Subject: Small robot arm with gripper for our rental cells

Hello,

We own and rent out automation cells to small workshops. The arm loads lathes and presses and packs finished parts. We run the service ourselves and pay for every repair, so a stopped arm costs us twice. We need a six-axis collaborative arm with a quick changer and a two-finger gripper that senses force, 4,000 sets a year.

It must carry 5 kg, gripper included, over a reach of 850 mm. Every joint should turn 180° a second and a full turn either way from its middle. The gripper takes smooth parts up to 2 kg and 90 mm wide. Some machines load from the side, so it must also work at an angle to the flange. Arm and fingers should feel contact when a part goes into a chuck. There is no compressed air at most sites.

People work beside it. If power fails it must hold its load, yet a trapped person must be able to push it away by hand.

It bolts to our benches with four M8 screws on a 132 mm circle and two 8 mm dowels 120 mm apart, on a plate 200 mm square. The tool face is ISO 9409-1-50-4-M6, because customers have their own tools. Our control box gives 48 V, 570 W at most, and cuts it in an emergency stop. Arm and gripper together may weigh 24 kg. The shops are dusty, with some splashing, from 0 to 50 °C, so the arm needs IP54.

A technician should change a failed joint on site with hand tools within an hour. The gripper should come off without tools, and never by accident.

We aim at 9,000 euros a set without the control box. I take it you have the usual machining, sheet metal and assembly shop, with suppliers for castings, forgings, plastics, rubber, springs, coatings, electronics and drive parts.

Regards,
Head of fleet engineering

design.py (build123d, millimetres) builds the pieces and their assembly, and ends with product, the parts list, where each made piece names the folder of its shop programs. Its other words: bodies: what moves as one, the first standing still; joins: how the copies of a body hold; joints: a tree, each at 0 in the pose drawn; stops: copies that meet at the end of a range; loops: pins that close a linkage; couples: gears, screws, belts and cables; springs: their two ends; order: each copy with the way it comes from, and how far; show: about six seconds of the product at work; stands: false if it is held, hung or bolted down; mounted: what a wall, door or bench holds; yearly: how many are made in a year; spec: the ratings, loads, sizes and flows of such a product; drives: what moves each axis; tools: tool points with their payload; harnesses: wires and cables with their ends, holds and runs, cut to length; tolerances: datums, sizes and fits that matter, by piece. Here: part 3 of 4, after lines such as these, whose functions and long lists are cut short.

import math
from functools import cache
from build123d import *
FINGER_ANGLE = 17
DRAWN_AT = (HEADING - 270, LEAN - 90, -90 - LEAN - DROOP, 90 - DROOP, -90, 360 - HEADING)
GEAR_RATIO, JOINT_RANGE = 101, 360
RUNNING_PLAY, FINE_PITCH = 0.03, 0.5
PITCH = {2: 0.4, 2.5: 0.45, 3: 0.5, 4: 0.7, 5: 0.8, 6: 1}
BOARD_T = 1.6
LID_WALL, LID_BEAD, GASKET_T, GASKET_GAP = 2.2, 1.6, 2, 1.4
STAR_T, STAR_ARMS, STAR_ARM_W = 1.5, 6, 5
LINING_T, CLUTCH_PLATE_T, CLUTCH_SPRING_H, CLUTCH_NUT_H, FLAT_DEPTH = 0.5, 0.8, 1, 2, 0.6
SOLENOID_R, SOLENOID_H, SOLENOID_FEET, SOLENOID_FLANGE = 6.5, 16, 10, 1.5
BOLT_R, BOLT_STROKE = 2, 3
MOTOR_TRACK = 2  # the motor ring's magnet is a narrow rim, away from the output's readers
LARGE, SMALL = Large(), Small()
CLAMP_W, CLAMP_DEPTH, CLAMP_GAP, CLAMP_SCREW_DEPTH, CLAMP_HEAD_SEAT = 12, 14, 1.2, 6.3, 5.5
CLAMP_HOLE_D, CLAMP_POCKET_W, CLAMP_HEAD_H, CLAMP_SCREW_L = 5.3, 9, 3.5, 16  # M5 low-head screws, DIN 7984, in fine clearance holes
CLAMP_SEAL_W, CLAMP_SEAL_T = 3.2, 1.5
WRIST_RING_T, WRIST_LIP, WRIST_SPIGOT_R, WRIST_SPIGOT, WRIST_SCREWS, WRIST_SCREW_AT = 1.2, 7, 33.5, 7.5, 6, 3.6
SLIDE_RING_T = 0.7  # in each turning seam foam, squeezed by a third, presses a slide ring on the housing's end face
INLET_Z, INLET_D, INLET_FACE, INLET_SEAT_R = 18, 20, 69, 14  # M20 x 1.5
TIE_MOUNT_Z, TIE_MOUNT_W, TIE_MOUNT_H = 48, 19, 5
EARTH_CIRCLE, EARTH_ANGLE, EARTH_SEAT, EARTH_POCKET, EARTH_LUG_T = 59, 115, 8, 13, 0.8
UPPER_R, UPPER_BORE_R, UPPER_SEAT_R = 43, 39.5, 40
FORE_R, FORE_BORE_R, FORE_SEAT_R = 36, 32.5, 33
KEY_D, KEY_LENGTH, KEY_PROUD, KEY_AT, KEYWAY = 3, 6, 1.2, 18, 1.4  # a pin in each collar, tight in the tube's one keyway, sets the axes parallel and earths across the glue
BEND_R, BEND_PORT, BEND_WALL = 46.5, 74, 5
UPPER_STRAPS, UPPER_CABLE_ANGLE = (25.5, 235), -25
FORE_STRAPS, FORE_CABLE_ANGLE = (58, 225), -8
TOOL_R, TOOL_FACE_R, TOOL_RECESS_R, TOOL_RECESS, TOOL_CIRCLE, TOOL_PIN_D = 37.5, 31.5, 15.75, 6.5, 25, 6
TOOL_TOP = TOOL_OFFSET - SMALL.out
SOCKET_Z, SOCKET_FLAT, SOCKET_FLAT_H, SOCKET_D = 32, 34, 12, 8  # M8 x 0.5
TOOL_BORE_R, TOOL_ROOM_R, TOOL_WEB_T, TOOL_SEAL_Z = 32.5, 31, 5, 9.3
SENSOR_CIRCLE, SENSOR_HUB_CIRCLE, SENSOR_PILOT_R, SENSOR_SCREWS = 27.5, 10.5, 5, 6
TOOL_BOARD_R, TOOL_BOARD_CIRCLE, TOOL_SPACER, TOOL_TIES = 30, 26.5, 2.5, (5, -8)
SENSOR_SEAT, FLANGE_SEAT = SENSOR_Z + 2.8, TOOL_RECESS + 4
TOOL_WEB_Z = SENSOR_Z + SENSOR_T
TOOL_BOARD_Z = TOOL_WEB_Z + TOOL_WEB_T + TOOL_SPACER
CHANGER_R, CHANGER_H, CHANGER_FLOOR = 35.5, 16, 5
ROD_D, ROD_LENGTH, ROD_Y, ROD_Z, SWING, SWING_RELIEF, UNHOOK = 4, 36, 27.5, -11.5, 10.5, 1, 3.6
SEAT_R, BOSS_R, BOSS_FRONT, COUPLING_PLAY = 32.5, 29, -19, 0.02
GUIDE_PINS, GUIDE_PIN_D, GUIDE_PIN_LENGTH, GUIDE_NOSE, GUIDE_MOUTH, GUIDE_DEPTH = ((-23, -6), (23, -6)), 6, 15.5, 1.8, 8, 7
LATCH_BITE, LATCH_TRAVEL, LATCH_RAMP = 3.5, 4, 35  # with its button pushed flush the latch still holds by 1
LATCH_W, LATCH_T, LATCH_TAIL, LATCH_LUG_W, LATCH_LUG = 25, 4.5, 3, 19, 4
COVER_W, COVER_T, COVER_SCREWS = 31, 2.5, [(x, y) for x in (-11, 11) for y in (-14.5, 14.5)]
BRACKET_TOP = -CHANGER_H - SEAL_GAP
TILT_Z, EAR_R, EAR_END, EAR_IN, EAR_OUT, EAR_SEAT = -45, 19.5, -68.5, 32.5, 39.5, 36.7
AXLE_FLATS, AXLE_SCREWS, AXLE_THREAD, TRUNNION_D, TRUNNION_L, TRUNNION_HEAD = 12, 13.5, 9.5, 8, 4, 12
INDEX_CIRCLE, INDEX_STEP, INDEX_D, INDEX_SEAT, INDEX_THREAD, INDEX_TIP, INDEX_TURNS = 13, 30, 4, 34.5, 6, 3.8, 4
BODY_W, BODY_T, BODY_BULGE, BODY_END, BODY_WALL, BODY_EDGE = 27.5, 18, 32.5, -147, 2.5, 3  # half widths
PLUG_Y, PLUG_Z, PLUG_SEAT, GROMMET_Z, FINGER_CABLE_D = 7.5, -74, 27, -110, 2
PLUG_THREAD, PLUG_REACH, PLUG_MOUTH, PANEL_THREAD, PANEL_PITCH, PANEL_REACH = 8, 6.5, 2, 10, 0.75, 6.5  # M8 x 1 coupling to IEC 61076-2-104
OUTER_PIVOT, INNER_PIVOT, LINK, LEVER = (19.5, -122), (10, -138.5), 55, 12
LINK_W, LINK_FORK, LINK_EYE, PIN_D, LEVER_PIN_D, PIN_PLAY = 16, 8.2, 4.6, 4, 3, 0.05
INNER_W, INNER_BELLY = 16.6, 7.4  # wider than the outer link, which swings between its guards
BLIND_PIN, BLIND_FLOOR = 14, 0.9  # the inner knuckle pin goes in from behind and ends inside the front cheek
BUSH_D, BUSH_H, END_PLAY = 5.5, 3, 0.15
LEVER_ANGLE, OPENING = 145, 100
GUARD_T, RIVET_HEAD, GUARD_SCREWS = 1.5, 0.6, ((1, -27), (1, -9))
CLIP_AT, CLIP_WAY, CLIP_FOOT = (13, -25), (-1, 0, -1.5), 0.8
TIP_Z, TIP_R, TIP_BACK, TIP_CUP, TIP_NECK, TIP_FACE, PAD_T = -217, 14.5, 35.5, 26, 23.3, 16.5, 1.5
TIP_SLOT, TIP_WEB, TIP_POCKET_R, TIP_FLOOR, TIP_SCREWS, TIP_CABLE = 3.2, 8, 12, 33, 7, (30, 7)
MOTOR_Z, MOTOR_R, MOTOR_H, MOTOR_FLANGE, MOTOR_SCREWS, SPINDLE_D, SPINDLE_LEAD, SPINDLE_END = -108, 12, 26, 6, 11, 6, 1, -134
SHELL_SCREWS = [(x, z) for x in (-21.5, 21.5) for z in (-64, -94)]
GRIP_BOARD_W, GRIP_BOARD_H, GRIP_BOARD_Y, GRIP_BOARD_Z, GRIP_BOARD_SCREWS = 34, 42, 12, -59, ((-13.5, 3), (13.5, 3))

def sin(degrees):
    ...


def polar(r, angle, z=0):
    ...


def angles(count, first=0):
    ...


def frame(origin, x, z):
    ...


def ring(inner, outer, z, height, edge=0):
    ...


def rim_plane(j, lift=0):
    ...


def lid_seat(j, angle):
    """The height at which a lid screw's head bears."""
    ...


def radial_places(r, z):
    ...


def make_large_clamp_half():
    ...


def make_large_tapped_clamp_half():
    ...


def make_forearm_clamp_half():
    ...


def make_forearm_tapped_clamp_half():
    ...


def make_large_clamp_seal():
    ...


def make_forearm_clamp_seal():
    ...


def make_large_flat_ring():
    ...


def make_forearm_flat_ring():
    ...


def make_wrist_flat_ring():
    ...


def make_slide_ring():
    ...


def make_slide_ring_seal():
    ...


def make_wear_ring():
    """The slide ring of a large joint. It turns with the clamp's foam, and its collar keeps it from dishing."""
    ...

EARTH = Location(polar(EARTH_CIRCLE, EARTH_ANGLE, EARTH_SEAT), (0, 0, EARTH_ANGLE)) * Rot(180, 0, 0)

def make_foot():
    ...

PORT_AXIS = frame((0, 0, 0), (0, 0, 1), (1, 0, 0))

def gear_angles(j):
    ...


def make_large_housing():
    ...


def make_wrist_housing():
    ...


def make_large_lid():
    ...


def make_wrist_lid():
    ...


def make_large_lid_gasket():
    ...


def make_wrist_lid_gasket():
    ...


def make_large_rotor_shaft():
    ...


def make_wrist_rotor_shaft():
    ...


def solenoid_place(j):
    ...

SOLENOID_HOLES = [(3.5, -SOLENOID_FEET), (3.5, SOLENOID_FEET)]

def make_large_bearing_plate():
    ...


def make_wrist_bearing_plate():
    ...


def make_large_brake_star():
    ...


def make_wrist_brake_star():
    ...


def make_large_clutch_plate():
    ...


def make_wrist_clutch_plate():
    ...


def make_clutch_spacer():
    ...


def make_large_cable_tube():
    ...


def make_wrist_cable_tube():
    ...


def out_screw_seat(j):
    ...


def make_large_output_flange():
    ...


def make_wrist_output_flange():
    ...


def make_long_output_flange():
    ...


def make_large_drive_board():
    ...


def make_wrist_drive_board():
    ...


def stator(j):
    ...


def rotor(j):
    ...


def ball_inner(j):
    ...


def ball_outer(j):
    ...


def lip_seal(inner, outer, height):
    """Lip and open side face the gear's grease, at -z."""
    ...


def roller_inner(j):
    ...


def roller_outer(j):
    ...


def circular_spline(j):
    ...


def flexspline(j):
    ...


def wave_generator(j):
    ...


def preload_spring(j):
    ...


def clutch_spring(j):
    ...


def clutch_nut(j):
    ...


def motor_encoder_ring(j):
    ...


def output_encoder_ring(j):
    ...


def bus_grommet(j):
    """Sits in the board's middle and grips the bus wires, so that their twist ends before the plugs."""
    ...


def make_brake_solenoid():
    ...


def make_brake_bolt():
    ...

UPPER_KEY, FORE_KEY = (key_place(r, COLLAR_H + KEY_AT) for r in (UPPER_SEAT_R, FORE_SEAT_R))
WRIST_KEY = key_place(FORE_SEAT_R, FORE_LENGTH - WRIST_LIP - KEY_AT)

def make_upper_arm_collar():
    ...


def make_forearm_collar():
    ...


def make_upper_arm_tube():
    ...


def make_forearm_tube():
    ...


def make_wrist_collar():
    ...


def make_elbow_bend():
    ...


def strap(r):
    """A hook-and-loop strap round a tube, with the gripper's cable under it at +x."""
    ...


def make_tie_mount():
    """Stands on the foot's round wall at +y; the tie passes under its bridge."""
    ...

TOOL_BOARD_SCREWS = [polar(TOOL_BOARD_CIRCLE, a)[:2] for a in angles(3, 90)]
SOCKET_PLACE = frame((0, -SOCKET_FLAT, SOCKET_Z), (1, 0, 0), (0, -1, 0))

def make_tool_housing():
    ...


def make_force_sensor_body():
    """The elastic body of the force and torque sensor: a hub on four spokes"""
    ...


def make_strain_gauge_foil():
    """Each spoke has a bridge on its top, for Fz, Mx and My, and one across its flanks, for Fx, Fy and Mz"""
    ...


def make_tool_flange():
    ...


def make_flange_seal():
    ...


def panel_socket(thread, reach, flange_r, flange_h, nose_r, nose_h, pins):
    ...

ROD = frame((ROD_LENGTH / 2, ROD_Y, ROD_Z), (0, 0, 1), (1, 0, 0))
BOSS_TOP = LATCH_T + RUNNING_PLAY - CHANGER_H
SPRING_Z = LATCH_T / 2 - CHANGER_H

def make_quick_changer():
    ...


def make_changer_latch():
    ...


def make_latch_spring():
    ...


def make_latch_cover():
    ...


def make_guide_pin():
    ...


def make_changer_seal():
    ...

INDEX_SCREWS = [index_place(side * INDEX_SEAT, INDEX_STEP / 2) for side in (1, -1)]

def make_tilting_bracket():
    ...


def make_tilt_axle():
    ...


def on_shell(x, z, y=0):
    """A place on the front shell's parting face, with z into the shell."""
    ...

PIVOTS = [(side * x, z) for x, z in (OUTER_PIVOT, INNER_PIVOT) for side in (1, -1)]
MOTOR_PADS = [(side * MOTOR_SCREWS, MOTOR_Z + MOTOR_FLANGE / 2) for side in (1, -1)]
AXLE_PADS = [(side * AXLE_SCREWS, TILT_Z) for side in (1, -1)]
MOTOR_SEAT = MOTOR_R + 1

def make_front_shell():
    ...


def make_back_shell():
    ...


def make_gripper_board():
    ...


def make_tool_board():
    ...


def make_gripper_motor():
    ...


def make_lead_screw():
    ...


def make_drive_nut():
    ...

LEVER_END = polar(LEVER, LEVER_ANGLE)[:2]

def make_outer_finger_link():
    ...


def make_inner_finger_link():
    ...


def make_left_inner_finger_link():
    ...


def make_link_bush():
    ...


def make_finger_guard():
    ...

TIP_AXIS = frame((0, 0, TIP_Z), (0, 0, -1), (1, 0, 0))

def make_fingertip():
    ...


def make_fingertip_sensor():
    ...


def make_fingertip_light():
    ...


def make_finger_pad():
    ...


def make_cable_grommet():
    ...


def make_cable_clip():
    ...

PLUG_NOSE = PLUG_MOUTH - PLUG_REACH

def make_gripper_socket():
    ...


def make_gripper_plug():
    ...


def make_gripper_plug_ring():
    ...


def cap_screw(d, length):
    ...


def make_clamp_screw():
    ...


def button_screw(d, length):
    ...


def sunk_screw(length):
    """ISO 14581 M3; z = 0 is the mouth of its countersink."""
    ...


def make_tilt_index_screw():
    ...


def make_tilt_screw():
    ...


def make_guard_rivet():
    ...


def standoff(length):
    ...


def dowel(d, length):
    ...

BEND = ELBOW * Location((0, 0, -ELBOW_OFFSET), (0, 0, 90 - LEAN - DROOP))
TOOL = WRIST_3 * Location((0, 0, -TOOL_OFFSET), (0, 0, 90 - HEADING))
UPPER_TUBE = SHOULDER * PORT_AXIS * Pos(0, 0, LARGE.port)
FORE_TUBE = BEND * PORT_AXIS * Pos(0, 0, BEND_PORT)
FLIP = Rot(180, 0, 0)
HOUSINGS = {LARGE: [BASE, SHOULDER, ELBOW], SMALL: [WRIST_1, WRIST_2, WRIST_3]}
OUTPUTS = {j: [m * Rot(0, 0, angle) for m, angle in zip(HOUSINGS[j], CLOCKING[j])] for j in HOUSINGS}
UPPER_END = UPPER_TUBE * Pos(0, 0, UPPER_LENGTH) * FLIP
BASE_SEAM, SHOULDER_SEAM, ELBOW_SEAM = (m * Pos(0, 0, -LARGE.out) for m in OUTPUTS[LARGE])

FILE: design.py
CLAMPS = [BASE_SEAM, SHOULDER_SEAM, UPPER_TUBE, UPPER_END, ELBOW_SEAM]
CLAMP_SEALS = [half * Pos(0, 0, z) for half in (FLIP, Pos()) for z in (CLAMP_W / 2, -CLAMP_W / 2 - CLAMP_SEAL_T)]
LIPS = [m * PORT_AXIS * Pos(0, 0, SMALL.port) for m in HOUSINGS[SMALL]] + [TOOL * Pos(0, 0, TOOL_TOP)]
KEYS = [UPPER_TUBE * UPPER_KEY, UPPER_END * UPPER_KEY, FORE_TUBE * FORE_KEY, FORE_TUBE * WRIST_KEY]
UPPER_STRAP_PLACES = [UPPER_TUBE * Location((0, 0, z), (0, 0, UPPER_CABLE_ANGLE - 90)) for z in UPPER_STRAPS]
FORE_STRAP_PLACES = [FORE_TUBE * Location((0, 0, z), (0, 0, FORE_CABLE_ANGLE - 90)) for z in FORE_STRAPS]

# The gripper's right and left side
SIDES = [TOOL, TOOL * Rot(0, 0, 180)]
OUTER_LINKS, INNER_LINKS = ([side * Location((x, 0, z), (0, -FINGER_ANGLE, 0)) for side in SIDES] for x, z in (OUTER_PIVOT, INNER_PIVOT))
BUSHED = [*[(link, LINK_W, (0, -LINK)) for link in OUTER_LINKS], *[(link, INNER_W, (0,)) for link in INNER_LINKS], *[(link, TIP_WEB, (-LINK,)) for link in INNER_LINKS]]  # the last lie in the fingertips
BUSHES = [link * on_shell(0, z, face * (width - BUSH_H - 0.4) / 2) for link, width, eyes in BUSHED for face in (1, -1) for z in eyes]
CLIPS = [link * frame((CLIP_AT[0], back * (INNER_W / 2 + GUARD_T), CLIP_AT[1]), CLIP_WAY, (0, back, 0)) for link, back in zip(INNER_LINKS, (1, -1))]
GRIP_BOARD = TOOL * on_shell(0, GRIP_BOARD_Z, -GRIP_BOARD_Y)
GRIP_SOCKET = TOOL * frame((PLUG_SEAT, PLUG_Y, PLUG_Z), (0, 0, 1), (1, 0, 0))
INLET = frame((0, INLET_FACE, INLET_Z), (1, 0, 0), (0, 1, 0))


def nut_z(finger_angle):
    return OUTER_PIVOT[1] + LEVER * sin(LEVER_ANGLE + finger_angle)


def each(j, piece, places=(Pos(),), frames=HOUSINGS):
    """Copies of a piece at the same places in all three modules of one size."""
    return [module * place * piece for module in frames[j] for place in places]


def at_heights(*heights):
    return [Pos(0, 0, z) for z in heights]


def bolt_circle(r, places, z, turn=Pos()):
    return [Pos(polar(r, angle, z)) * turn for angle in places]


def placed(piece, places):
    return [place * piece for place in places]


def posts_of(length):
    return [(j, k, angle) for j in HOUSINGS for k in range(3) for angle in j.posts if j.posts[angle] == length]


def standoffs(length):
    return placed(standoff(length), [HOUSINGS[j][k] * Location(polar(j.post_circle, angle, j.z_parts), (0, 0, angle + 30)) for j, k, angle in posts_of(length)])


if __name__ == "__main__":
    modules = [(j, module) for j in HOUSINGS for module in HOUSINGS[j]]
    assembly = Compound(children=[
        Pos() * make_foot(),  # Foot-1
        INLET * panel_socket(INLET_D, 12, 13, 4, 11.5, 20, 6),  # Base connector-1
        Pos(0, 0, TIE_MOUNT_Z) * make_tie_mount(),  # Tie mount-1
        EARTH * Pos(0, 0, EARTH_LUG_T) * cap_screw(4, 8),  # Earth screw-1
        *each(LARGE, make_large_housing()),  # Large housing
        *each(LARGE, make_large_lid()),  # Large lid
        *each(LARGE, make_large_lid_gasket(), [rim_plane(LARGE).offset(-GASKET_T).location]),  # Large lid gasket
        *each(LARGE, stator(LARGE)),  # Large motor stator
        *each(LARGE, rotor(LARGE)),  # Large motor rotor
        *each(LARGE, make_large_rotor_shaft()),  # Large rotor shaft
        *each(LARGE, ball_inner(LARGE), at_heights(LARGE.z_front, LARGE.z_rear)),  # Large rotor bearing inner ring
        *each(LARGE, ball_outer(LARGE), at_heights(LARGE.z_front, LARGE.z_rear)),  # Large rotor bearing outer ring
        *each(LARGE, preload_spring(LARGE), at_heights(LARGE.z_rear + LARGE.ball_h)),  # Large preload spring
        *each(LARGE, lip_seal(LARGE.journal_r, LARGE.seal_r, LARGE.seal_h), at_heights(LARGE.z_seat + 1)),  # Large shaft seal
        *each(LARGE, lip_seal(LARGE.tube_r, LARGE.nose_r, LARGE.seal_h), at_heights(LARGE.z_cam + 0.3)),  # Large tube seal
        *each(LARGE, make_large_bearing_plate()),  # Large bearing plate
        *each(LARGE, wave_generator(LARGE)),  # Large wave generator
        *each(LARGE, flexspline(LARGE)),  # Large flexspline
        *each(LARGE, circular_spline(LARGE), frames=OUTPUTS),  # Large circular spline
        *each(LARGE, roller_outer(LARGE)),  # Large crossed roller outer ring
        *each(LARGE, roller_inner(LARGE), frames=OUTPUTS),  # Large crossed roller inner ring
        *each(LARGE, cap_screw(LARGE.screw, LARGE.gear_screw), bolt_circle(LARGE.gear_circle, gear_angles(LARGE), LARGE.z_bearing, FLIP)),  # Large gear screw
        *each(LARGE, cap_screw(LARGE.screw, LARGE.gear_screw), bolt_circle(LARGE.out_circle, angles(LARGE.screws), out_screw_seat(LARGE), FLIP), OUTPUTS),  # Large output screw
        *each(LARGE, make_large_cable_tube(), frames=OUTPUTS),  # Large cable tube
        *each(LARGE, make_large_clutch_plate(), at_heights(LARGE.z_clutch, LARGE.z_spring - CLUTCH_PLATE_T)),  # Large clutch plate
        *each(LARGE, ring(LARGE.tail_r + 0.2, LARGE.clutch_r, 0, LINING_T), at_heights(LARGE.z_star - LINING_T, LARGE.z_star + STAR_T)),  # Large clutch lining
        *each(LARGE, make_large_brake_star(), [Location((0, 0, LARGE.z_star), (0, 0, LARGE.brake_angle + 180 / STAR_ARMS))]),  # Large brake star
        *each(LARGE, clutch_spring(LARGE), at_heights(LARGE.z_spring)),  # Large clutch spring
        *each(LARGE, clutch_nut(LARGE), at_heights(LARGE.z_nut)),  # Large clutch nut
        *each(LARGE, motor_encoder_ring(LARGE)),  # Large motor encoder ring
        *each(LARGE, output_encoder_ring(LARGE), frames=OUTPUTS),  # Large output encoder ring
        *each(LARGE, make_large_drive_board(), at_heights(LARGE.z_board)),  # Large drive board
        *each(LARGE, bus_grommet(LARGE), at_heights(LARGE.z_board)),  # Large bus grommet
        *each(LARGE, make_large_output_flange(), frames=OUTPUTS),  # Large output flange
        *each(SMALL, make_wrist_housing()),  # Wrist housing
        *each(SMALL, make_wrist_lid()),  # Wrist lid
        *each(SMALL, make_wrist_lid_gasket(), [rim_plane(SMALL).offset(-GASKET_T).location]),  # Wrist lid gasket
        *each(SMALL, stator(SMALL)),  # Wrist motor stator
        *each(SMALL, rotor(SMALL)),  # Wrist motor rotor
        *each(SMALL, make_wrist_rotor_shaft()),  # Wrist rotor shaft
        *each(SMALL, ball_inner(SMALL), at_heights(SMALL.z_front, SMALL.z_rear)),  # Wrist rotor bearing inner ring
        *each(SMALL, ball_outer(SMALL), at_heights(SMALL.z_front, SMALL.z_rear)),  # Wrist rotor bearing outer ring
        *each(SMALL, preload_spring(SMALL), at_heights(SMALL.z_rear + SMALL.ball_h)),  # Wrist preload spring
        *each(SMALL, lip_seal(SMALL.journal_r, SMALL.seal_r, SMALL.seal_h), at_heights(SMALL.z_seat + 1)),  # Wrist shaft seal
        *each(SMALL, lip_seal(SMALL.tube_r, SMALL.nose_r, SMALL.seal_h), at_heights(SMALL.z_cam + 0.3)),  # Wrist tube seal
        *each(SMALL, make_wrist_bearing_plate()),  # Wrist bearing plate
        *each(SMALL, wave_generator(SMALL)),  # Wrist wave generator
        *each(SMALL, flexspline(SMALL)),  # Wrist flexspline
        *each(SMALL, circular_spline(SMALL), frames=OUTPUTS),  # Wrist circular spline
        *each(SMALL, roller_outer(SMALL)),  # Wrist crossed roller outer ring
        *each(SMALL, roller_inner(SMALL), frames=OUTPUTS),  # Wrist crossed roller inner ring
        *each(SMALL, cap_screw(SMALL.screw, SMALL.gear_screw), bolt_circle(SMALL.gear_circle, gear_angles(SMALL), SMALL.z_bearing, FLIP)),  # Wrist gear screw
        *each(SMALL, cap_screw(SMALL.screw, SMALL.gear_screw), bolt_circle(SMALL.out_circle, angles(SMALL.screws), out_screw_seat(SMALL), FLIP), OUTPUTS),  # Wrist output screw
        *each(SMALL, make_wrist_cable_tube(), frames=OUTPUTS),  # Wrist cable tube
        *each(SMALL, make_clutch_spacer(), at_heights(SMALL.z_rear + SMALL.ball_h)),  # Clutch spacer
        *each(SMALL, make_wrist_clutch_plate(), at_heights(SMALL.z_clutch, SMALL.z_spring - CLUTCH_PLATE_T)),  # Wrist clutch plate
        *each(SMALL, ring(SMALL.tail_r + 0.2, SMALL.clutch_r, 0, LINING_T), at_heights(SMALL.z_star - LINING_T, SMALL.z_star + STAR_T)),  # Wrist clutch lining
        *each(SMALL, make_wrist_brake_star(), [Location((0, 0, SMALL.z_star), (0, 0, SMALL.brake_angle + 180 / STAR_ARMS))]),  # Wrist brake star
        *each(SMALL, clutch_spring(SMALL), at_heights(SMALL.z_spring)),  # Wrist clutch spring
        *each(SMALL, clutch_nut(SMALL), at_heights(SMALL.z_nut)),  # Wrist clutch nut
        *each(SMALL, motor_encoder_ring(SMALL)),  # Wrist motor encoder ring
        *each(SMALL, output_encoder_ring(SMALL), frames=OUTPUTS),  # Wrist output encoder ring
        *each(SMALL, make_wrist_drive_board(), at_heights(SMALL.z_board)),  # Wrist drive board
        *each(SMALL, bus_grommet(SMALL), at_heights(SMALL.z_board)),  # Wrist bus grommet
        OUTPUTS[SMALL][0] * make_long_output_flange(),  # Long output flange-1
        *placed(make_wrist_output_flange(), OUTPUTS[SMALL][1:]),  # Wrist output flange
        *placed(sunk_screw(10), [m * p for j, m in modules for p in bolt_circle(j.plate_circle, angles(4, j.plate_angle), j.z_plate + j.plate_t)]),  # Plate screw
        *placed(make_brake_solenoid(), [m * solenoid_place(j) for j, m in modules]),  # Brake solenoid
        *placed(make_brake_bolt(), [m * solenoid_place(j) for j, m in modules]),  # Brake bolt
        *placed(cap_screw(2.5, 6), [m * solenoid_place(j) * Pos(*hole, SOLENOID_FLANGE) for j, m in modules for hole in SOLENOID_HOLES]),  # Solenoid screw
        *standoffs(15),  # Standoff 15
        *standoffs(20),  # Standoff 20
        *standoffs(25),  # Standoff 25
        *placed(button_screw(3, 8), [m * Pos(polar(j.post_circle, a, lid_seat(j, a))) for j, m in modules for a in j.posts]),  # Lid screw
        *placed(make_large_clamp_half(), CLAMPS),  # Large clamp half
        *placed(make_large_tapped_clamp_half(), [c * FLIP for c in CLAMPS]),  # Large tapped clamp half
        FORE_TUBE * make_forearm_clamp_half(),  # Forearm clamp half-1

        FORE_TUBE * FLIP * make_forearm_tapped_clamp_half(),  # Forearm tapped clamp half-1
        *placed(make_large_clamp_seal(), [c * p for c in CLAMPS for p in CLAMP_SEALS]),  # Large clamp seal
        *placed(make_forearm_clamp_seal(), [FORE_TUBE * p for p in CLAMP_SEALS]),  # Forearm clamp seal
        *placed(make_clamp_screw(), [c * Location((s * (LARGE.r - CLAMP_SCREW_DEPTH), CLAMP_HEAD_SEAT, 0), (-90, 0, 0)) for c in CLAMPS for s in (-1, 1)]),  # Clamp screw
        *placed(make_clamp_screw(), [FORE_TUBE * Location((s * (BEND_R - CLAMP_SCREW_DEPTH), CLAMP_HEAD_SEAT, 0), (-90, 0, 0)) for s in (-1, 1)]),  # Clamp screw
        *placed(make_large_flat_ring(), CLAMPS),  # Large flat ring
        FORE_TUBE * make_forearm_flat_ring(),  # Forearm flat ring-1
        *placed(make_upper_arm_collar(), [UPPER_TUBE, UPPER_END]),  # Upper arm collar
        UPPER_TUBE * make_upper_arm_tube(),  # Upper arm tube-1
        BEND * make_elbow_bend(),  # Elbow bend-1
        FORE_TUBE * make_forearm_collar(),  # Forearm collar-1
        FORE_TUBE * make_forearm_tube(),  # Forearm tube-1
        FORE_TUBE * make_wrist_collar(),  # Wrist collar-1
        *placed(dowel(KEY_D, KEY_LENGTH), [key * Pos(0, 0, KEY_PROUD - KEY_LENGTH) for key in KEYS]),  # Collar pin
        *placed(sunk_screw(8), [lip * p for lip in LIPS for p in radial_places(SMALL.r - WRIST_RING_T, -WRIST_SCREW_AT)]),  # Wrist screw
        *placed(make_wrist_flat_ring(), [*LIPS, OUTPUTS[SMALL][0] * Pos(0, 0, -SMALL.out)]),  # Wrist flat ring
        *each(LARGE, make_wear_ring(), at_heights(-LARGE.end - SLIDE_RING_T), OUTPUTS),  # Wear ring
        *each(SMALL, make_slide_ring(), at_heights(-SMALL.end - SLIDE_RING_T), OUTPUTS),  # Slide ring
        *each(SMALL, make_slide_ring_seal(), at_heights(-SMALL.out), OUTPUTS),  # Slide ring seal
        *placed(strap(UPPER_R), UPPER_STRAP_PLACES),  # Upper arm strap
        *placed(strap(FORE_R), FORE_STRAP_PLACES),  # Forearm strap
        TOOL * make_tool_housing(),  # Tool housing-1
        TOOL * make_force_sensor_body(),  # Force sensor body-1
        TOOL * Pos(0, 0, TOOL_WEB_Z) * make_strain_gauge_foil(),  # Strain gauge foil-1
        *placed(cap_screw(3, 10), [TOOL * p for p in bolt_circle(SENSOR_CIRCLE, angles(SENSOR_SCREWS), SENSOR_SEAT, FLIP)]),  # Sensor screw
        TOOL * make_tool_flange(),  # Tool flange-1
        TOOL * Pos(0, 0, TOOL_SEAL_Z) * make_flange_seal(),  # Flange seal-1
        *placed(cap_screw(4, 10), [TOOL * p for p in bolt_circle(SENSOR_HUB_CIRCLE, angles(SENSOR_SCREWS), FLANGE_SEAT, FLIP)]),  # Flange screw
        TOOL * SOCKET_PLACE * panel_socket(SOCKET_D, 6, 4.8, 1.5, 4, 8, 8),  # Tool socket-1
        *placed(ring(1.6, 3, 0, TOOL_SPACER), [TOOL * Pos(x, y, TOOL_BOARD_Z - TOOL_SPACER) for x, y in TOOL_BOARD_SCREWS]),  # Board spacer
        TOOL * Pos(0, 0, TOOL_BOARD_Z) * make_tool_board(),  # Tool board-1
        *placed(button_screw(3, 8), [TOOL * Pos(x, y, TOOL_BOARD_Z + BOARD_T) for x, y in TOOL_BOARD_SCREWS]),  # Tool board screw
        TOOL * make_quick_changer(),  # Quick changer-1
        TOOL * Pos(0, -TOOL_CIRCLE, 0.2 - CHANGER_FLOOR) * dowel(TOOL_PIN_D, 10),  # Flange dowel-1
        *placed(make_guide_pin(), [TOOL * Pos(x, y, -0.2) for x, y in GUIDE_PINS]),  # Guide pin
        TOOL * ROD * FLIP * dowel(ROD_D, ROD_LENGTH),  # Changer rod-1
        *placed(button_screw(6, 12), [TOOL * p for p in bolt_circle(TOOL_CIRCLE, angles(4, 45), -CHANGER_FLOOR, FLIP)]),  # Changer screw
        TOOL * make_changer_latch(),  # Changer latch-1
        TOOL * Location((0, LATCH_TAIL, SPRING_Z), (-90, 0, 0)) * make_latch_spring(),  # Latch spring-1
        TOOL * Pos(0, 0, BOSS_TOP) * make_latch_cover(),  # Latch cover-1
        *placed(sunk_screw(10), [TOOL * Pos(x, y, BOSS_TOP + COVER_T) for x, y in COVER_SCREWS]),  # Latch screw
        TOOL * Pos(0, 0, BRACKET_TOP) * make_changer_seal(),  # Changer seal-1
        TOOL * make_tilting_bracket(),  # Tilting bracket-1
        *placed(make_tilt_screw(), [side * Location((EAR_SEAT, 0, TILT_Z), (0, 90, 0)) for side in SIDES]),  # Tilt screw
        *placed(make_tilt_index_screw(), [TOOL * place for place in INDEX_SCREWS]),  # Tilt index screw
        TOOL * Location((0, 0, TILT_Z), (0, 90, 0)) * make_tilt_axle(),  # Tilt axle-1
        SIDES[0] * make_front_shell(),  # Front shell-1
        SIDES[1] * make_back_shell(),  # Back shell-1
        *placed(sunk_screw(25), [SIDES[1] * on_shell(x, z, BODY_T) for x, z in SHELL_SCREWS]),  # Shell screw
        *placed(sunk_screw(16), [SIDES[1] * on_shell(x, z, BODY_T) for x, z in AXLE_PADS]),  # Axle screw
        TOOL * Pos(0, 0, MOTOR_Z) * make_gripper_motor(),  # Gripper motor-1
        TOOL * Pos(0, 0, MOTOR_Z) * make_lead_screw(),  # Lead screw-1
        *placed(sunk_screw(10), [SIDES[1] * on_shell(x, z, BODY_T) for x, z in MOTOR_PADS]),  # Motor screw
        TOOL * Pos(0, 0, nut_z(FINGER_ANGLE)) * make_drive_nut(),  # Drive nut-1
        GRIP_BOARD * make_gripper_board(),  # Gripper board-1
        *placed(cap_screw(2, 5), [GRIP_BOARD * Pos(x, y, BOARD_T) for x, y in GRIP_BOARD_SCREWS]),  # Gripper board screw
        GRIP_SOCKET * make_gripper_socket(),  # Gripper socket-1
        GRIP_SOCKET * make_gripper_plug(),  # Gripper plug-1
        GRIP_SOCKET * make_gripper_plug_ring(),  # Gripper plug ring-1
        *placed(make_cable_grommet(), [side * Location((BODY_W, 0, GROMMET_Z), (0, 90, 0)) for side in SIDES]),  # Cable grommet
        *placed(make_outer_finger_link(), OUTER_LINKS),  # Outer finger link
        INNER_LINKS[0] * make_inner_finger_link(),  # Inner finger link-1
        INNER_LINKS[1] * make_left_inner_finger_link(),  # Left inner finger link-1
        *placed(make_link_bush(), BUSHES),  # Link bush
        *placed(make_finger_guard(), [link * on_shell(0, 0, y) for link in INNER_LINKS for y in (INNER_W / 2, -INNER_W / 2 - GUARD_T)]),  # Finger guard
        *placed(make_cable_clip(), CLIPS),  # Cable clip
        *placed(make_guard_rivet(), [link * on_shell(x, z) for link in INNER_LINKS for x, z in GUARD_SCREWS]),  # Guard rivet
        *placed(dowel(PIN_D, 28), [TOOL * on_shell(x, z, -14) for x, z in PIVOTS[:2]]),  # Outer pivot pin
        *placed(dowel(PIN_D, 2 * BODY_T), [TOOL * on_shell(x, z, -BODY_T) for x, z in PIVOTS[2:]]),  # Inner pivot pin
        *placed(dowel(LEVER_PIN_D, LINK_W), [link * on_shell(*LEVER_END, -LINK_W / 2) for link in OUTER_LINKS]),  # Lever pin
        *placed(dowel(PIN_D, LINK_W), [link * on_shell(0, -LINK, -LINK_W / 2) for link in OUTER_LINKS]),  # Knuckle pin
        *placed(dowel(PIN_D, BLIND_PIN), [link * on_shell(0, -LINK, -BLIND_PIN / 2) for link in INNER_LINKS]),  # Inner knuckle pin
        *placed(make_fingertip(), SIDES),  # Fingertip
        *placed(make_fingertip_sensor(), [side * TIP_AXIS for side in SIDES]),  # Fingertip sensor
        *placed(make_fingertip_light(), [side * TIP_AXIS for side in SIDES]),  # Fingertip light
        *placed(sunk_screw(8), [side * TIP_AXIS * Pos(0, s * TIP_SCREWS, TIP_BACK) for side in SIDES for s in (-1, 1)]),  # Tip screw
        *placed(make_finger_pad(), [side * TIP_AXIS * Pos(0, 0, TIP_FACE - PAD_T) for side in SIDES]),  # Finger pad
    ])


# The product
def point(place, x=0, y=0, z=0):
    return [round(v, 3) for v in (place * Pos(x, y, z)).position]


def way(place, x=0, y=0, z=0):
    return [round(v, 6) for v in ((place * Pos(x, y, z)).position - place.position).normalized()]


def names(piece, count=1, set_number=0):
    return [f"{piece}-{set_number * count + k + 1}" for k in range(count)]


def made(name, material, finish, **more):
    return {name: {"folder": name.lower().replace(" ", "_"), "material": material, "finish": finish, **more}}


def bought(name, sold_as, material, finish, grams, **more):
    return {name: {"bought": sold_as, "material": material, "finish": finish, "grams": grams, **more}}


def thread(male, d, start, end, pitch=None):
    return {"male": male, "d": d, "pitch": pitch or PITCH[d], "from": start, "to": end}


def sunk(name, length):
    threads = [thread(True, 3, (0, 0, -1.5), (0, 0, -0.2 - length))]
    return bought(name, f"countersunk screw ISO 14581 M3x{length}, T10, 10.9, precoated with thread lock", "steel", "zinc steel", round(0.06 * length, 1), threads=threads)


def put(copies, direction=None, travel=100, **more):
    return {"put": [copies] if isinstance(copies, str) else copies, **({"from": direction, "travel": travel} if direction else {}), **more}


ALUMINIUM, DIE_CAST = "aluminium 6061-T6", "aluminium A380"
GREY, BLUE, DARK, BRIGHT = "#6d6966 paint", "#9bbfd6 plastic", "#4b4c50 paint", "brushed aluminium"
ANODISED, MATT = "#7b7879 anodised", "#a5a39f anodised"
RATINGS = {  # with its circular spline as the output, a unit sold as 100 to 1 gives 101
    LARGE: {
        "motor": "frameless torque motor 70 x 25, bore 40, 48 V, 1.7 N m, 4.8 N m peak, 3100 rpm",
        "gear": "strain wave reducer, hollow unit 25 with crossed roller bearing, 100 to 1, 108 N m average, 157 N m peak",
        "bearing": "ball bearing 6806-2Z C3, 30 x 42 x 7, 2.9 kN",
        "grams": {"stator": 335, "rotor": 130, "ball": 12, "generator": 190, "flexspline": 110, "spline": 175, "outer": 310, "inner": 320, "small": 4, "spring": 1.5, "clutch": 1.3, "motor ring": 11, "output ring": 7.5},
        "preload": "0.5 thick, free height 2.8, 155 N",
        "clutch": "free height 1.7, 120 N",
        "drive": {"rated": 108, "peak": 150},
    },
    SMALL: {
        "motor": "frameless torque motor 50 x 14, bore 26, 48 V, 0.42 N m, 1.2 N m peak, 3800 rpm",
        "gear": "strain wave reducer, hollow unit 14 with crossed roller bearing, 100 to 1, 11 N m average, 28 N m peak",
        "bearing": "ball bearing 6803-2Z C3, 17 x 26 x 5, 1.5 kN",
        "grams": {"stator": 112, "rotor": 40, "ball": 4, "generator": 42, "flexspline": 38, "spline": 40, "outer": 125, "inner": 100, "small": 1, "spring": 0.4, "clutch": 0.27, "motor ring": 7, "output ring": 4.7},
        "preload": "free height 1.9, 50 N",
        "clutch": "free height 2, 30 N",
        "drive": {"rated": 11, "peak": 28},
    },
}


def module_pieces(j):
    n, motor, gear, bearing, g = j.name, *(RATINGS[j][key] for key in ("motor", "gear", "bearing", "grams"))
    tapped = [thread(False, j.screw, polar(j.out_circle, a, j.z_bearing), polar(j.out_circle, a, j.z_hat - 1)) for a in angles(j.screws)]
    return {
        **made(f"{n} housing", DIE_CAST, GREY),
        **made(f"{n} lid", "PC-ABS", BLUE),
        **made(f"{n} lid gasket", "foam", "black rubber"),  # closed-cell EPDM, self-adhesive
        **made(f"{n} rotor shaft", "steel C45", "steel", threads=[thread(True, 2 * j.tail_r, (0, 0, j.z_thread_top), (0, 0, j.z_spring), FINE_PITCH)]),
        **made(f"{n} bearing plate", DIE_CAST, "aluminium"),
        **made(f"{n} cable tube", ALUMINIUM, ANODISED),
        **made(f"{n} brake star", "spring steel", "blackened steel"),
        **made(f"{n} clutch plate", "stainless spring steel 301", "stainless steel"),
        **made(f"{n} drive board", "FR4", "green"),
        **bought(f"{n} motor stator", motor, "laminated silicon steel, copper", "copper", g["stator"]),
        **bought(f"{n} motor rotor", motor, "steel ring with neodymium magnets", "nickel", g["rotor"]),
        **bought(f"{n} rotor bearing inner ring", bearing, "bearing steel", "ground steel", g["ball"]),
        **bought(f"{n} rotor bearing outer ring", bearing, "bearing steel", "ground steel", g["ball"]),
        **bought(f"{n} wave generator", gear, "alloy steel", "bright steel", g["generator"]),
        **bought(f"{n} flexspline", gear, "alloy steel", "bright steel", g["flexspline"]),
        **bought(f"{n} circular spline", gear, "ductile iron", "grey steel", g["spline"]),
        **bought(f"{n} crossed roller outer ring", gear, "bearing steel", "ground steel", g["outer"]),
        **bought(f"{n} crossed roller inner ring", gear, "bearing steel", "ground steel", g["inner"], threads=tapped),
        **bought(f"{n} preload spring", f"wave spring washer for a {2 * j.ball_r} mm bearing, {RATINGS[j]['preload']}", "spring steel", "bright steel", g["spring"], flexible=True),
        **bought(f"{n} clutch lining", f"friction washer {2 * j.tail_r:g} x {2 * j.clutch_r:g} x {LINING_T}, dry, friction 0.35", "resin-bonded aramid", "dark brown", g["small"] / 10),
        **bought(f"{n} clutch spring", f"wave spring washer {2 * j.tail_r:g} x {2 * j.clutch_r:g} x {j.clutch_t}, hardened, {RATINGS[j]['clutch']}", "spring steel", "bright steel", g["clutch"], flexible=True),
        **bought(f"{n} clutch nut", f"slotted ring nut M{2 * j.tail_r:g} x {FINE_PITCH}, with thread lock", "steel", "zinc steel", 1.5 * g["small"] + 1, threads=[thread(False, 2 * j.tail_r, (0, 0, 0), (0, 0, CLUTCH_NUT_H), FINE_PITCH)]),
        **bought(f"{n} bus grommet", f"slit strain relief grommet, bore {j.bus_d}, for a {2 * j.tube_bore_r + 2} mm hole", "rubber", "black rubber", 0.3 * g["small"]),
        **bought(f"{n} shaft seal", f"rotary shaft seal {2 * j.journal_r:g} x {2 * j.seal_r:g} x {j.seal_h}, nbr", "rubber", "black rubber", g["small"]),
        **bought(f"{n} tube seal", f"rotary shaft seal {2 * j.tube_r:g} x {2 * j.nose_r:g} x {j.seal_h}, nbr", "rubber", "black rubber", g["small"]),
        **bought(f"{n} motor encoder ring", f"magnetic encoder ring {2 * j.motor_ring_r:g}, track {MOTOR_TRACK} x {MOTOR_TRACK}, N45SH, 16 poles on its face, elastically bonded on a hub, bore {2 * j.ring_seat_r:g}", "aluminium, neodymium magnet", "dark grey", g["motor ring"]),
        **bought(f"{n} output encoder ring", f"magnetic encoder ring {2 * j.output_ring_r:g}, bore {2 * j.tube_r:g}, N45SH, magnetised diametrically, absolute", "neodymium magnet", "dark grey", g["output ring"]),
    }


def standoff_piece(length):
    threads = [thread(True, 3, (0, 0, 0), (0, 0, -6)), thread(False, 3, (0, 0, length), (0, 0, length - 7))]
    return bought(f"Standoff {length}", f"male-female hexagon standoff M3 x {length} + 6, brass", "brass", "brass", round(0.22 * length, 1), threads=threads)


SOLENOID = "brake solenoid 12 V 2 W with spring-applied bolt, stroke 3"
GRIP_MOTOR = "flat planetary gear motor 24 mm, 24 V, 1200 rpm idle, 0.35 N m short-time, with encoder and lead screw M6 x 1, sealed to IP54"
GRIP_PLUG = "moulded cable plug M8 with screw lock, 4 pins, 30 V, 3 A"
TIP_SENSOR = "optical six-axis force and proximity sensor 29 mm, 40 N, 3.3 V"
PIECES = {
    **made("Foot", ALUMINIUM, BRIGHT),
    **module_pieces(LARGE),
    **module_pieces(SMALL),
    **made("Large output flange", ALUMINIUM, "aluminium"),
    **made("Wrist output flange", ALUMINIUM, "aluminium"),
    **made("Long output flange", ALUMINIUM, GREY),
    **made("Large clamp half", ALUMINIUM, "aluminium"),
    **made("Large tapped clamp half", ALUMINIUM, "aluminium"),
    **made("Forearm clamp half", ALUMINIUM, "aluminium"),
    **made("Forearm tapped clamp half", ALUMINIUM, "aluminium"),
    **made("Large clamp seal", "foam", "black rubber"),  # closed-cell EPDM, self-adhesive
    **made("Forearm clamp seal", "foam", "black rubber"),
    **made("Large flat ring", "rubber NBR", "black rubber"),
    **made("Forearm flat ring", "rubber NBR", "black rubber"),
    **made("Wrist flat ring", "rubber NBR", "black rubber"),
    **made("Wear ring", "acetal (POM)", "black plastic"),
    **made("Slide ring", "PTFE", "white plastic"),
    **made("Slide ring seal", "foam", "black rubber"),
    **made("Clutch spacer", "stainless steel 303", "stainless steel"),
    **made("Upper arm collar", ALUMINIUM, BRIGHT),
    **made("Upper arm tube", ALUMINIUM, BRIGHT),
    **made("Elbow bend", "aluminium A356", GREY),
    **made("Forearm collar", ALUMINIUM, BRIGHT),
    **made("Forearm tube", ALUMINIUM, BRIGHT),
    **made("Wrist collar", ALUMINIUM, BRIGHT),
    **made("Tool housing", ALUMINIUM, BRIGHT),
    **made("Force sensor body", "aluminium 7075-T6", "aluminium"),
    **made("Tool flange", ALUMINIUM, BRIGHT),
    **made("Tool board", "FR4", "green"),
    **made("Quick changer", ALUMINIUM, MATT),
    **made("Changer latch", "stainless steel 304", "stainless steel"),
    **made("Latch spring", "spring steel", "steel"),
    **made("Latch cover", "stainless steel 304", "stainless steel"),
    **made("Changer seal", "foam", "#1f7fb4 rubber"),  # silicone sponge; a dust ring only, as the button's notch is open
    **made("Tilting bracket", ALUMINIUM, ANODISED),
    **made("Tilt axle", "stainless steel 303", "stainless steel"),
    **made("Front shell", DIE_CAST, DARK),
    **made("Back shell", DIE_CAST, DARK),
    **made("Drive nut", "phosphor bronze", "bronze"),
    **made("Gripper board", "FR4", "green"),  # lacquered; silicone seals its plugs once they are in
    **made("Outer finger link", ALUMINIUM, ANODISED),
    **made("Inner finger link", ALUMINIUM, ANODISED),
    **made("Left inner finger link", ALUMINIUM, ANODISED),
    **made("Finger guard", "aluminium 5052-H32", ANODISED),
    **made("Fingertip", ALUMINIUM, "aluminium"),
    **made("Finger pad", "rubber NBR", "black rubber"),
    **bought("Brake solenoid", SOLENOID, "steel, copper", "zinc steel", 13),
    **bought("Brake bolt", SOLENOID, "hardened steel", "steel", 2),
    **bought("Base connector", "circular connector M23, 6 pins, panel, 160 V, 20 A", "brass, nickel plated", "nickel", 55, threads=[thread(True, INLET_D, (0, 0, 0), (0, 0, -12), 1.5)]),
    **bought("Tool socket", "circular connector M8, 8 pins, panel, 30 V, 1.5 A", "brass, nickel plated", "nickel", 4, threads=[thread(True, SOCKET_D, (0, 0, 0), (0, 0, -6), 0.5)]),
    **bought("Gripper socket", "circular connector M8, 4 pins, panel, 30 V, 3 A", "brass, nickel plated", "nickel", 2.7, threads=[thread(True, PANEL_THREAD, (0, 0, 0), (0, 0, -PANEL_REACH), PANEL_PITCH), thread(False, PLUG_THREAD, (0, 0, PLUG_MOUTH), (0, 0, PLUG_NOSE - 1), 1)]),
    **bought("Gripper plug", GRIP_PLUG, "TPU", "#3f9a3c plastic", 4),
    **bought("Gripper plug ring", GRIP_PLUG, "PA66", "#3f9a3c plastic", 1, threads=[thread(True, PLUG_THREAD, (0, 0, PLUG_MOUTH), (0, 0, PLUG_NOSE), 1)]),
    **bought("Strain gauge foil", "strain gauge foil, eight silicon half bridges with an eight-channel converter, 3.3 V", "polyimide", "amber plastic", 1),
    **bought("Upper arm strap", "hook-and-loop strap 25 x 360", "fabric", "black fabric", 6),
    **bought("Forearm strap", "hook-and-loop strap 25 x 300", "fabric", "black fabric", 5),
    **bought("Gripper motor", GRIP_MOTOR, "steel, copper", "steel", 85, threads=[thread(False, 3, (x, MOTOR_SEAT, MOTOR_FLANGE / 2), (x, MOTOR_SEAT - 8, MOTOR_FLANGE / 2)) for x, _ in MOTOR_PADS]),
    **bought("Lead screw", GRIP_MOTOR, "steel", "bright steel", 10, threads=[thread(True, SPINDLE_D, (0, 0, -1), (0, 0, SPINDLE_END - MOTOR_Z))]),
    **bought("Fingertip light", TIP_SENSOR, "PC", "#2fbf71 plastic", 0.1),
    **bought("Fingertip sensor", TIP_SENSOR, "aluminium", "aluminium", 28, threads=[thread(False, 3, (0, y, TIP_FLOOR), (0, y, TIP_FLOOR - 6.5)) for y in (-TIP_SCREWS, TIP_SCREWS)]),
    **bought("Guide pin", "taper-nosed locating pin 6 m6 x 15.5, hardened", "stainless steel", "ground steel", 3.3),
    **bought("Link bush", "plain bush 4 x 5.5 x 3, steel-backed PTFE", "steel, PTFE", "grey steel", 0.2),
    **bought("Cable grommet", "slit rubber grommet for a 2 mm cable, 4 mm hole", "rubber", "black rubber", 0.1),
    **bought("Cable clip", "self-adhesive clip for a 2 mm cable", "PA66", "black plastic", 0.1),
    **bought("Tie mount", "self-adhesive cable tie mount 19 x 19", "PA66", "white plastic", 0.8),
    **bought("Board spacer", "nylon spacer 3.2 x 6 x 2.5", "PA6", "white plastic", 0.1),
    **bought("Guard rivet", "solid rivet 2 x 22, flat head", "aluminium", "dark grey", 0.2, set=True),
    **bought("Tilt index screw", "low-head locating screw M5 x 6 with a ground 4 mm pilot, with thread lock", "stainless steel", "stainless steel", 2.4, threads=[thread(True, 5, (0, 0, 0), (0, 0, -INDEX_THREAD))]),
    **bought("Tilt screw", "low-head shoulder screw 8 x 4, M6, with thread lock", "stainless steel", "stainless steel", 5.2, threads=[thread(True, 6, (0, 0, -TRUNNION_L), (0, 0, -TRUNNION_L - 8))]),
    **standoff_piece(15),
    **standoff_piece(20),
    **standoff_piece(25),
    **sunk("Plate screw", 10),
    **sunk("Wrist screw", 8),
    **sunk("Latch screw", 10),
    **sunk("Shell screw", 25),
    **sunk("Axle screw", 16),
    **sunk("Motor screw", 10),
    **sunk("Tip screw", 8),
    "Earth screw": {"bought": "ISO4762 M4x8"},  # on a toothed ring terminal
    "Large gear screw": {"bought": "ISO4762 M4x25 thread lock"},
    "Large output screw": {"bought": "ISO4762 M4x25 thread lock"},
    "Wrist gear screw": {"bought": "ISO4762 M3x20 thread lock"},
    "Wrist output screw": {"bought": "ISO4762 M3x20 thread lock"},
    "Solenoid screw": {"bought": "ISO4762 M2.5x6 thread lock"},
    "Lid screw": {"bought": "ISO7380 M3x8", "finish": "stainless steel"},
    **bought("Clamp screw", f"low-head socket screw DIN 7984 M5x{CLAMP_SCREW_L}, 10.9, precoated with thread lock", "steel", "zinc steel", 3.3, threads=[thread(True, 5, (0, 0, 0), (0, 0, -CLAMP_SCREW_L))]),
    "Sensor screw": {"bought": "ISO4762 M3x10 thread lock"},
    "Flange screw": {"bought": "ISO4762 M4x10 thread lock"},
    "Flange seal": {"bought": "ORING 60x2.5"},  # drawn free; squeezed to 2.1
    "Tool board screw": {"bought": "ISO7380 M3x8 thread lock"},
    "Flange dowel": {"bought": "ISO2338 6x10"},
    "Changer rod": {"bought": "ISO2338 4x36"},
    "Collar pin": {"bought": "ISO2338 3x6"},
    "Changer screw": {"bought": "ISO7380 M6x12 thread lock"},
    "Gripper board screw": {"bought": "ISO4762 M2x5 thread lock"},
    "Outer pivot pin": {"bought": "ISO2338 4x28"},
    "Inner pivot pin": {"bought": "ISO2338 4x36"},
    "Lever pin": {"bought": "ISO2338 3x16"},
    "Knuckle pin": {"bought": "ISO2338 4x16"},
    "Inner knuckle pin": {"bought": "ISO2338 4x14"},
}


class Module:
    """One joint: its copies, what holds them, how they move and how they go together."""

    def __init__(m, name, j, k, housing_link, output_link, flange):
        m.name, m.j, m.k, m.housing_link, m.output_link, m.flange = name, j, k, housing_link, output_link, flange
        m.place = HOUSINGS[j][k]
        m.number = k + 3 * (j is SMALL)
        m.up, m.down = way(m.place, z=1), way(m.place, z=-1)
        m.solenoid, m.bolt = f"Brake solenoid-{m.number + 1}", f"Brake bolt-{m.number + 1}"
        m.plate_screws, m.solenoid_screws = names("Plate screw", 4, m.number), names("Solenoid screw", 2, m.number)
        m.standoffs = [f"Standoff {length}-{posts_of(length).index((j, k, a)) + 1}" for a, length in j.posts.items()]
        m.lid_screws = names("Lid screw", 4, k) if j is LARGE else names("Lid screw", 3, 4 + k)
        m.inner, m.outer, m.plates, m.linings = (m.several(part, 2) for part in ("rotor bearing inner ring", "rotor bearing outer ring", "clutch plate", "clutch lining"))
        m.seam = [f"Wear ring-{k + 1}"] if j is LARGE else [f"Slide ring seal-{k + 1}", f"Slide ring-{k + 1}"]
        m.spacer = [] if j is LARGE else [f"Clutch spacer-{k + 1}"]

    def __call__(m, *parts):
        copies = [f"{m.j.name} {part}-{m.k + 1}" for part in parts]
        return copies if len(parts) > 1 else copies[0]

    def several(m, part, count):
        return names(f"{m.j.name} {part}", count, m.k)

    def bodies(m):
        fixed = m("housing", "lid", "lid gasket", "motor stator", "preload spring", "shaft seal", "bearing plate", "flexspline", "crossed roller outer ring", "drive board", "bus grommet")
        fixed += [*m.outer, *m.several("gear screw", m.j.screws), *m.plate_screws, m.solenoid, *m.solenoid_screws, *m.standoffs, *m.lid_screws]
        output = [m.flange, *m.seam, *m("circular spline", "crossed roller inner ring", "cable tube", "output encoder ring"), *m.several("output screw", m.j.screws)]
        turning = m("rotor shaft", "motor rotor", "wave generator", "tube seal", "clutch spring", "clutch nut", "motor encoder ring") + m.inner + m.plates + m.spacer
        return {m.housing_link: fixed, m.output_link: output, f"{m.name} rotor": turning, f"{m.name} brake star": [m("brake star"), *m.linings], f"{m.name} brake bolt": [m.bolt]}

    def joints(m):
        # At base and shoulder the output stands still and the housing turns
        on, moves = (m.output_link, m.housing_link) if m.number < 2 else (m.housing_link, m.output_link)
        drawn = DRAWN_AT[m.number]  # there are no stops: the controller keeps the links from meeting
        return [
            {"name": m.name, "type": "hinge", "on": on, "moves": moves, "at": point(m.place, z=(m.j.z_bearing + m.j.z_hat) / 2), "axis": m.up, "range": [-JOINT_RANGE - drawn, JOINT_RANGE - drawn]},
            {"name": f"{m.name} rotor", "type": "hinge", "on": m.housing_link, "moves": f"{m.name} rotor", "at": point(m.place), "axis": m.up},
            {"name": f"{m.name} slip clutch", "type": "hinge", "on": f"{m.name} rotor", "moves": f"{m.name} brake star", "at": point(m.place, z=m.j.z_star), "axis": m.up, "holds_by": [m.plates[1], m.linings[1]]},
            # Drawn released. What holds the bolt up is the coil; without current the solenoid's own spring drives it into the star
            {"name": f"{m.name} brake", "type": "slide", "on": m.housing_link, "moves": f"{m.name} brake bolt", "at": point(m.place * solenoid_place(m.j)), "axis": m.down, "range": [0, BOLT_STROKE], "holds_by": [m.solenoid, m.bolt]},
        ]

    def couple(m):
        return {"follows": f"{m.name} rotor", "drive": m.name, "ratio": -GEAR_RATIO if m.number < 2 else GEAR_RATIO, "between": m("wave generator", "circular spline"), "unit": True}

    def joins(m):
        return [
            [*m("motor stator", "housing"), "glue"],
            [*m("motor rotor", "rotor shaft"), "glue"],
            [*m("shaft seal", "housing"), "press"],
            [*m("tube seal", "wave generator"), "press"],
            [*m("wave generator", "rotor shaft"), "press"],
            *[[inner, m("rotor shaft"), "press"] for inner in m.inner],
            *[[lining, m("brake star"), "glue"] for lining in m.linings],
            [*m("bus grommet", "drive board"), "snap"],
            [m("cable tube"), m.flange, "press"],
            [*m("motor encoder ring", "rotor shaft"), "glue"],
            [*m("output encoder ring", "cable tube"), "glue"],
            [*m("lid gasket", "lid"), "glue"],
        ]

    def build(m):
        rotor_steps = [put(m("rotor shaft")), put(m("motor rotor"), m.up), put([m.inner[1], m.outer[1]], m.up), put([m.inner[0], m.outer[0]], m.down)]
        from_above = [m("shaft seal"), m("motor stator"), f"@{m.name} rotor", m("preload spring"), m("bearing plate"), m.plate_screws]
        gear = m("flexspline", "crossed roller outer ring", "crossed roller inner ring", "circular spline", "wave generator")
        from_below = [gear, m.several("gear screw", m.j.screws), m("tube seal"), f"@{m.name} output", m.several("output screw", m.j.screws)]
        clutch = [*m.spacer, m.plates[0], f"@{m.name} star", m.plates[1], *m("clutch spring", "clutch nut")]
        under_lid = [*clutch, *m("motor encoder ring", "output encoder ring"), [m.solenoid, m.bolt], m.solenoid_screws, m("drive board"), m.standoffs]
        return [
            {"group": f"{m.name} rotor", "steps": rotor_steps},
            {"group": f"{m.name} lid", "steps": [put(m("lid")), put(m("lid gasket"), m.down, 60)]},
            {"group": f"{m.name} output", "steps": [put(m.flange), put(m("cable tube"), m.up, 30), *[put(c, m.up) for c in m.seam]]},
            {"group": f"{m.name} star", "steps": [put(m("brake star")), put(m.linings[0], m.down, 10), put(m.linings[1], m.up, 10)]},
            {"group": f"{m.name} joint", "steps": [put(m("housing")), *[put(c, m.up, 130) for c in from_above], *[put(c, m.down, 130) for c in from_below], *[put(c, m.up, 60) for c in under_lid]]},
        ]

    def close(m):
        return [put(c, m.up, 70) for c in (m("bus grommet"), f"@{m.name} lid", m.lid_screws)]


MODULES = base, shoulder, elbow, wrist_1, wrist_2, wrist_3 = [
    Module("base", LARGE, 0, "shoulder link", "foot", "Large output flange-1"),
    Module("shoulder", LARGE, 1, "upper arm", "shoulder link", "Large output flange-2"),
    Module("elbow", LARGE, 2, "upper arm", "forearm", "Large output flange-3"),
    Module("wrist 1", SMALL, 0, "forearm", "wrist 1 link", "Long output flange-1"),
    Module("wrist 2", SMALL, 1, "wrist 1 link", "wrist 2 link", "Wrist output flange-1"),
    Module("wrist 3", SMALL, 2, "wrist 2 link", "tool", "Wrist output flange-2"),
]


def clamp(k):
    """The copies of a clamped connection: two halves, the flat ring, two screws and four seals."""
    size, number = ("Large", k) if k < len(CLAMPS) else ("Forearm", 0)
    return [f"{size} {part}-{number + 1}" for part in ("tapped clamp half", "clamp half", "flat ring")] + names("Clamp screw", 2, k) + names(f"{size} clamp seal", 4, number)


def stretch_on(band):
    return put(band, in_place="opened")  # an endless band, stretched over the neighbouring housing and slid back


def clamp_groups(k):
    place, copies = [*CLAMPS, FORE_TUBE][k], clamp(k)
    halves = ((copies[0], copies[5:7], -1), (copies[1], copies[7:], 1))
    return [{"group": f"sealed {half}", "steps": [put(half), put(seals[0], way(place, z=up), 20), put(seals[1], way(place, z=-up), 20)]} for half, seals, up in halves]


def close_clamp(k):
    place, (tapped, plain, band, *screws) = [*CLAMPS, FORE_TUBE][k], clamp(k)[:5]
    return [put(f"@sealed {tapped}", way(place, y=-1), 70), put(f"@sealed {plain}", way(place, y=1), 70), put(screws, way(place, y=1), 70), stretch_on(band)]


def lip(k):
    return [*names("Wrist screw", WRIST_SCREWS, k), f"Wrist flat ring-{k + 1}"]


def close_lip(k):
    *screws, band = lip(k)
    return [*[put(s, way(LIPS[k] * p, z=1), 15) for s, p in zip(screws, radial_places(SMALL.r, 0))], stretch_on(band)]


SENSOR_PARTS = ["Force sensor body-1", "Strain gauge foil-1", *names("Sensor screw", SENSOR_SCREWS), "Tool flange-1", "Flange seal-1", *names("Flange screw", SENSOR_SCREWS)]
CHANGER_PINS = ["Flange dowel-1", "Changer rod-1", *names("Guide pin", 2)]
CHANGER_PARTS = ["Quick changer-1", *CHANGER_PINS, *names("Changer screw", 4), "Latch spring-1", "Latch cover-1", *names("Latch screw", 4), "Changer seal-1"]
BODIES = {  # the tilting bracket counts as fast on the tool; with the latch pushed in it swings down and unhooks
    "foot": ["Foot-1", "Base connector-1", "Tie mount-1", "Earth screw-1", *clamp(0)],
    "shoulder link": clamp(1),
    "upper arm": ["Upper arm tube-1", *names("Upper arm collar", 2), *names("Collar pin", 2), *names("Upper arm strap", 2), *clamp(2), *clamp(3)],
    "forearm": ["Forearm tube-1", "Elbow bend-1", "Forearm collar-1", "Wrist collar-1", *names("Collar pin", 2, 1), *names("Forearm strap", 2), *clamp(4), *clamp(5), *lip(0)],
    "wrist 1 link": [*lip(1), "Wrist flat ring-5"],
    "wrist 2 link": lip(2),
    "tool": ["Tool housing-1", *lip(3), *SENSOR_PARTS, "Tool socket-1", "Tool board-1", *names("Board spacer", 3), *names("Tool board screw", 3), *CHANGER_PARTS, "Tilting bracket-1"],
    "gripper": ["Front shell-1", "Back shell-1", "Tilt axle-1", "Gripper motor-1", "Gripper board-1", "Gripper socket-1", "Gripper plug-1", "Gripper plug ring-1", *names("Shell screw", 4)],
    "latch": ["Changer latch-1"],
    "lead screw": ["Lead screw-1"],
    "drive nut": ["Drive nut-1"],
}
for piece in ("Tilt screw", "Axle screw", "Motor screw", "Gripper board screw", "Cable grommet", "Outer pivot pin", "Inner pivot pin"):
    BODIES["gripper"] += names(piece, 2)
for module in MODULES:
    for body, copies in module.bodies().items():
        BODIES[body] = BODIES.get(body, []) + copies


def grip_travel(gap):
    """How far the nut goes down from its drawn place to give this gap between the pads."""
    reach = LINK * sin(FINGER_ANGLE) + gap / 2 - (TIP_FACE - PAD_T)
    return round(nut_z(FINGER_ANGLE) - nut_z(math.degrees(math.asin(reach / LINK))), 2)


ABOVE, BELOW, FRONT, BACK, RIGHT, LEFT = (way(TOOL, *v) for v in ((0, 0, 1), (0, 0, -1), (0, -1, 0), (0, 1, 0), (1, 0, 0), (-1, 0, 0)))

JOINTS = [joint for module in MODULES for joint in module.joints()] + [
    {"name": "changer latch", "type": "slide", "on": "tool", "moves": "latch", "at": point(TOOL, 0, BOSS_FRONT / 2, SPRING_Z), "axis": BACK, "range": [0, LATCH_TRAVEL]},
    # The tilt is locked by an index screw in each ear, in steps of 30 degrees; the tilt screws clamp the play out
    {"name": "gripper tilt", "type": "hinge", "on": "tool", "moves": "gripper", "at": point(TOOL, z=TILT_Z), "axis": RIGHT, "range": [-90, 90], "after": {f"{hand} tilt index": 360 * INDEX_TURNS for hand in ("right", "left")}, "holds_by": ["Tilt index screw-1", "Back shell-1"]},
    {"name": "grip", "type": "slide", "on": "gripper", "moves": "drive nut", "at": point(TOOL, z=nut_z(FINGER_ANGLE)), "axis": BELOW, "range": [grip_travel(0.1), grip_travel(OPENING)]},
    {"name": "lead screw", "type": "hinge", "on": "gripper", "moves": "lead screw", "at": point(TOOL, z=MOTOR_Z), "axis": ABOVE},
]
COLLARS = [*names("Upper arm collar", 2), "Forearm collar-1", "Wrist collar-1"]
JOINS = [join for module in MODULES for join in module.joins()] + [
    *[[c, "Upper arm tube-1", "glue"] for c in names("Upper arm collar", 2)],
    *[[c, "Forearm tube-1", "glue"] for c in ("Forearm collar-1", "Wrist collar-1")],
    *[[c, f"{link} tube-1", "tie"] for link in ("Upper arm", "Forearm") for c in names(f"{link} strap", 2)],  # closed by hook and loop
    *[[seal, clamp(k)[n // 2], "glue"] for k in range(len(CLAMPS) + 1) for n, seal in enumerate(clamp(k)[5:])],
    ["Changer seal-1", "Tilting bracket-1", "glue"],
    ["Tie mount-1", "Foot-1", "glue"],
    ["Strain gauge foil-1", "Force sensor body-1", "glue"],
    *[[c, "Quick changer-1", "press"] for c in CHANGER_PINS],
    *[[pin, c, "press"] for pin, c in zip(names("Collar pin", 4), COLLARS)],
    *[[c, "Back shell-1", "press"] for c in names("Outer pivot pin", 2) + names("Inner pivot pin", 2)],
]
LOOPS, FINGER_GROUPS = [], []
for k, (side, hand) in enumerate(zip(SIDES, ("right", "left"))):
    outer, tip, sensor, light, pad, lever_pin, clip, *pins = (f"{piece}-{k + 1}" for piece in ("Outer finger link", "Fingertip", "Fingertip sensor", "Fingertip light", "Finger pad", "Lever pin", "Cable clip", "Knuckle pin", "Inner knuckle pin"))
    inner = ("Inner finger link-1", "Left inner finger link-1")[k]
    guards, rivets, screws = (names(piece, 2, k) for piece in ("Finger guard", "Guard rivet", "Tip screw"))
    axis, inward = way(side, y=-1), way(side, x=-1)
    bushes = {outer: names("Link bush", 4, k), inner: names("Link bush", 2, 4 + k), tip: names("Link bush", 2, 6 + k)}
    bushed = {link: [put(link), put(copies[: len(copies) // 2], axis, 20), put(copies[len(copies) // 2 :], way(side, y=1), 20)] for link, copies in bushes.items()}
    BODIES[f"{hand} outer link"] = [outer, *bushes[outer], lever_pin]
    BODIES[f"{hand} inner link"] = [inner, *bushes[inner], pins[1], *guards, *rivets, clip]
    BODIES[f"{hand} fingertip"] = [tip, *bushes[tip], sensor, light, pad, pins[0], *screws]
    BODIES[f"{hand} tilt index"] = [f"Tilt index screw-{k + 1}"]
    JOINTS += [
        {"name": f"{hand} tilt index", "type": "screw", "on": "tool", "moves": f"{hand} tilt index", "at": point(TOOL * INDEX_SCREWS[k]), "axis": way(side, x=1), "pitch": PITCH[5], "range": [0, 360 * INDEX_TURNS]},
        {"name": f"{hand} outer link", "type": "hinge", "on": "gripper", "moves": f"{hand} outer link", "at": point(OUTER_LINKS[k]), "axis": axis},
        {"name": f"{hand} inner link", "type": "hinge", "on": "gripper", "moves": f"{hand} inner link", "at": point(INNER_LINKS[k]), "axis": axis},
        {"name": f"{hand} fingertip", "type": "hinge", "on": f"{hand} outer link", "moves": f"{hand} fingertip", "at": point(OUTER_LINKS[k], z=-LINK), "axis": axis},
    ]
    LOOPS += [
        {"between": [f"{hand} inner link", f"{hand} fingertip"], "at": point(INNER_LINKS[k], z=-LINK), "axis": axis},
        {"between": ["drive nut", f"{hand} outer link"], "type": "slot", "at": point(OUTER_LINKS[k] * on_shell(*LEVER_END)), "axis": axis, "along": inward},
    ]
    JOINS += [[lever_pin, outer, "press"], [pad, sensor, "glue"], [clip, guards[1 - k], "glue"], [pins[0], tip, "press"], [pins[1], inner, "press"], *[[rivet, guard, "stake"] for rivet in rivets for guard in guards]]
    JOINS += [[bush, link, "press"] for link in bushes for bush in bushes[link]]
    FINGER_GROUPS += [
        {"group": f"{hand} outer link", "steps": bushed[outer]},
        {"group": f"{hand} inner link", "steps": [*bushed[inner], put(guards[0], axis, 20), put(guards[1], way(side, y=1), 20), put(rivets, axis, 30), put(clip, BACK, 10)]},
        {"group": f"{hand} finger", "steps": [*bushed[tip], put([sensor, light], inward, 30), put(screws, way(side, x=1), 20), put(pad, inward, 20), put(f"@{hand} outer link", way(side, 1, 0, 2), 40), put(pins[0], axis, 30), put(f"@{hand} inner link", inward, 60), put(pins[1], BACK, 30), put(lever_pin, axis, 30)]},
    ]
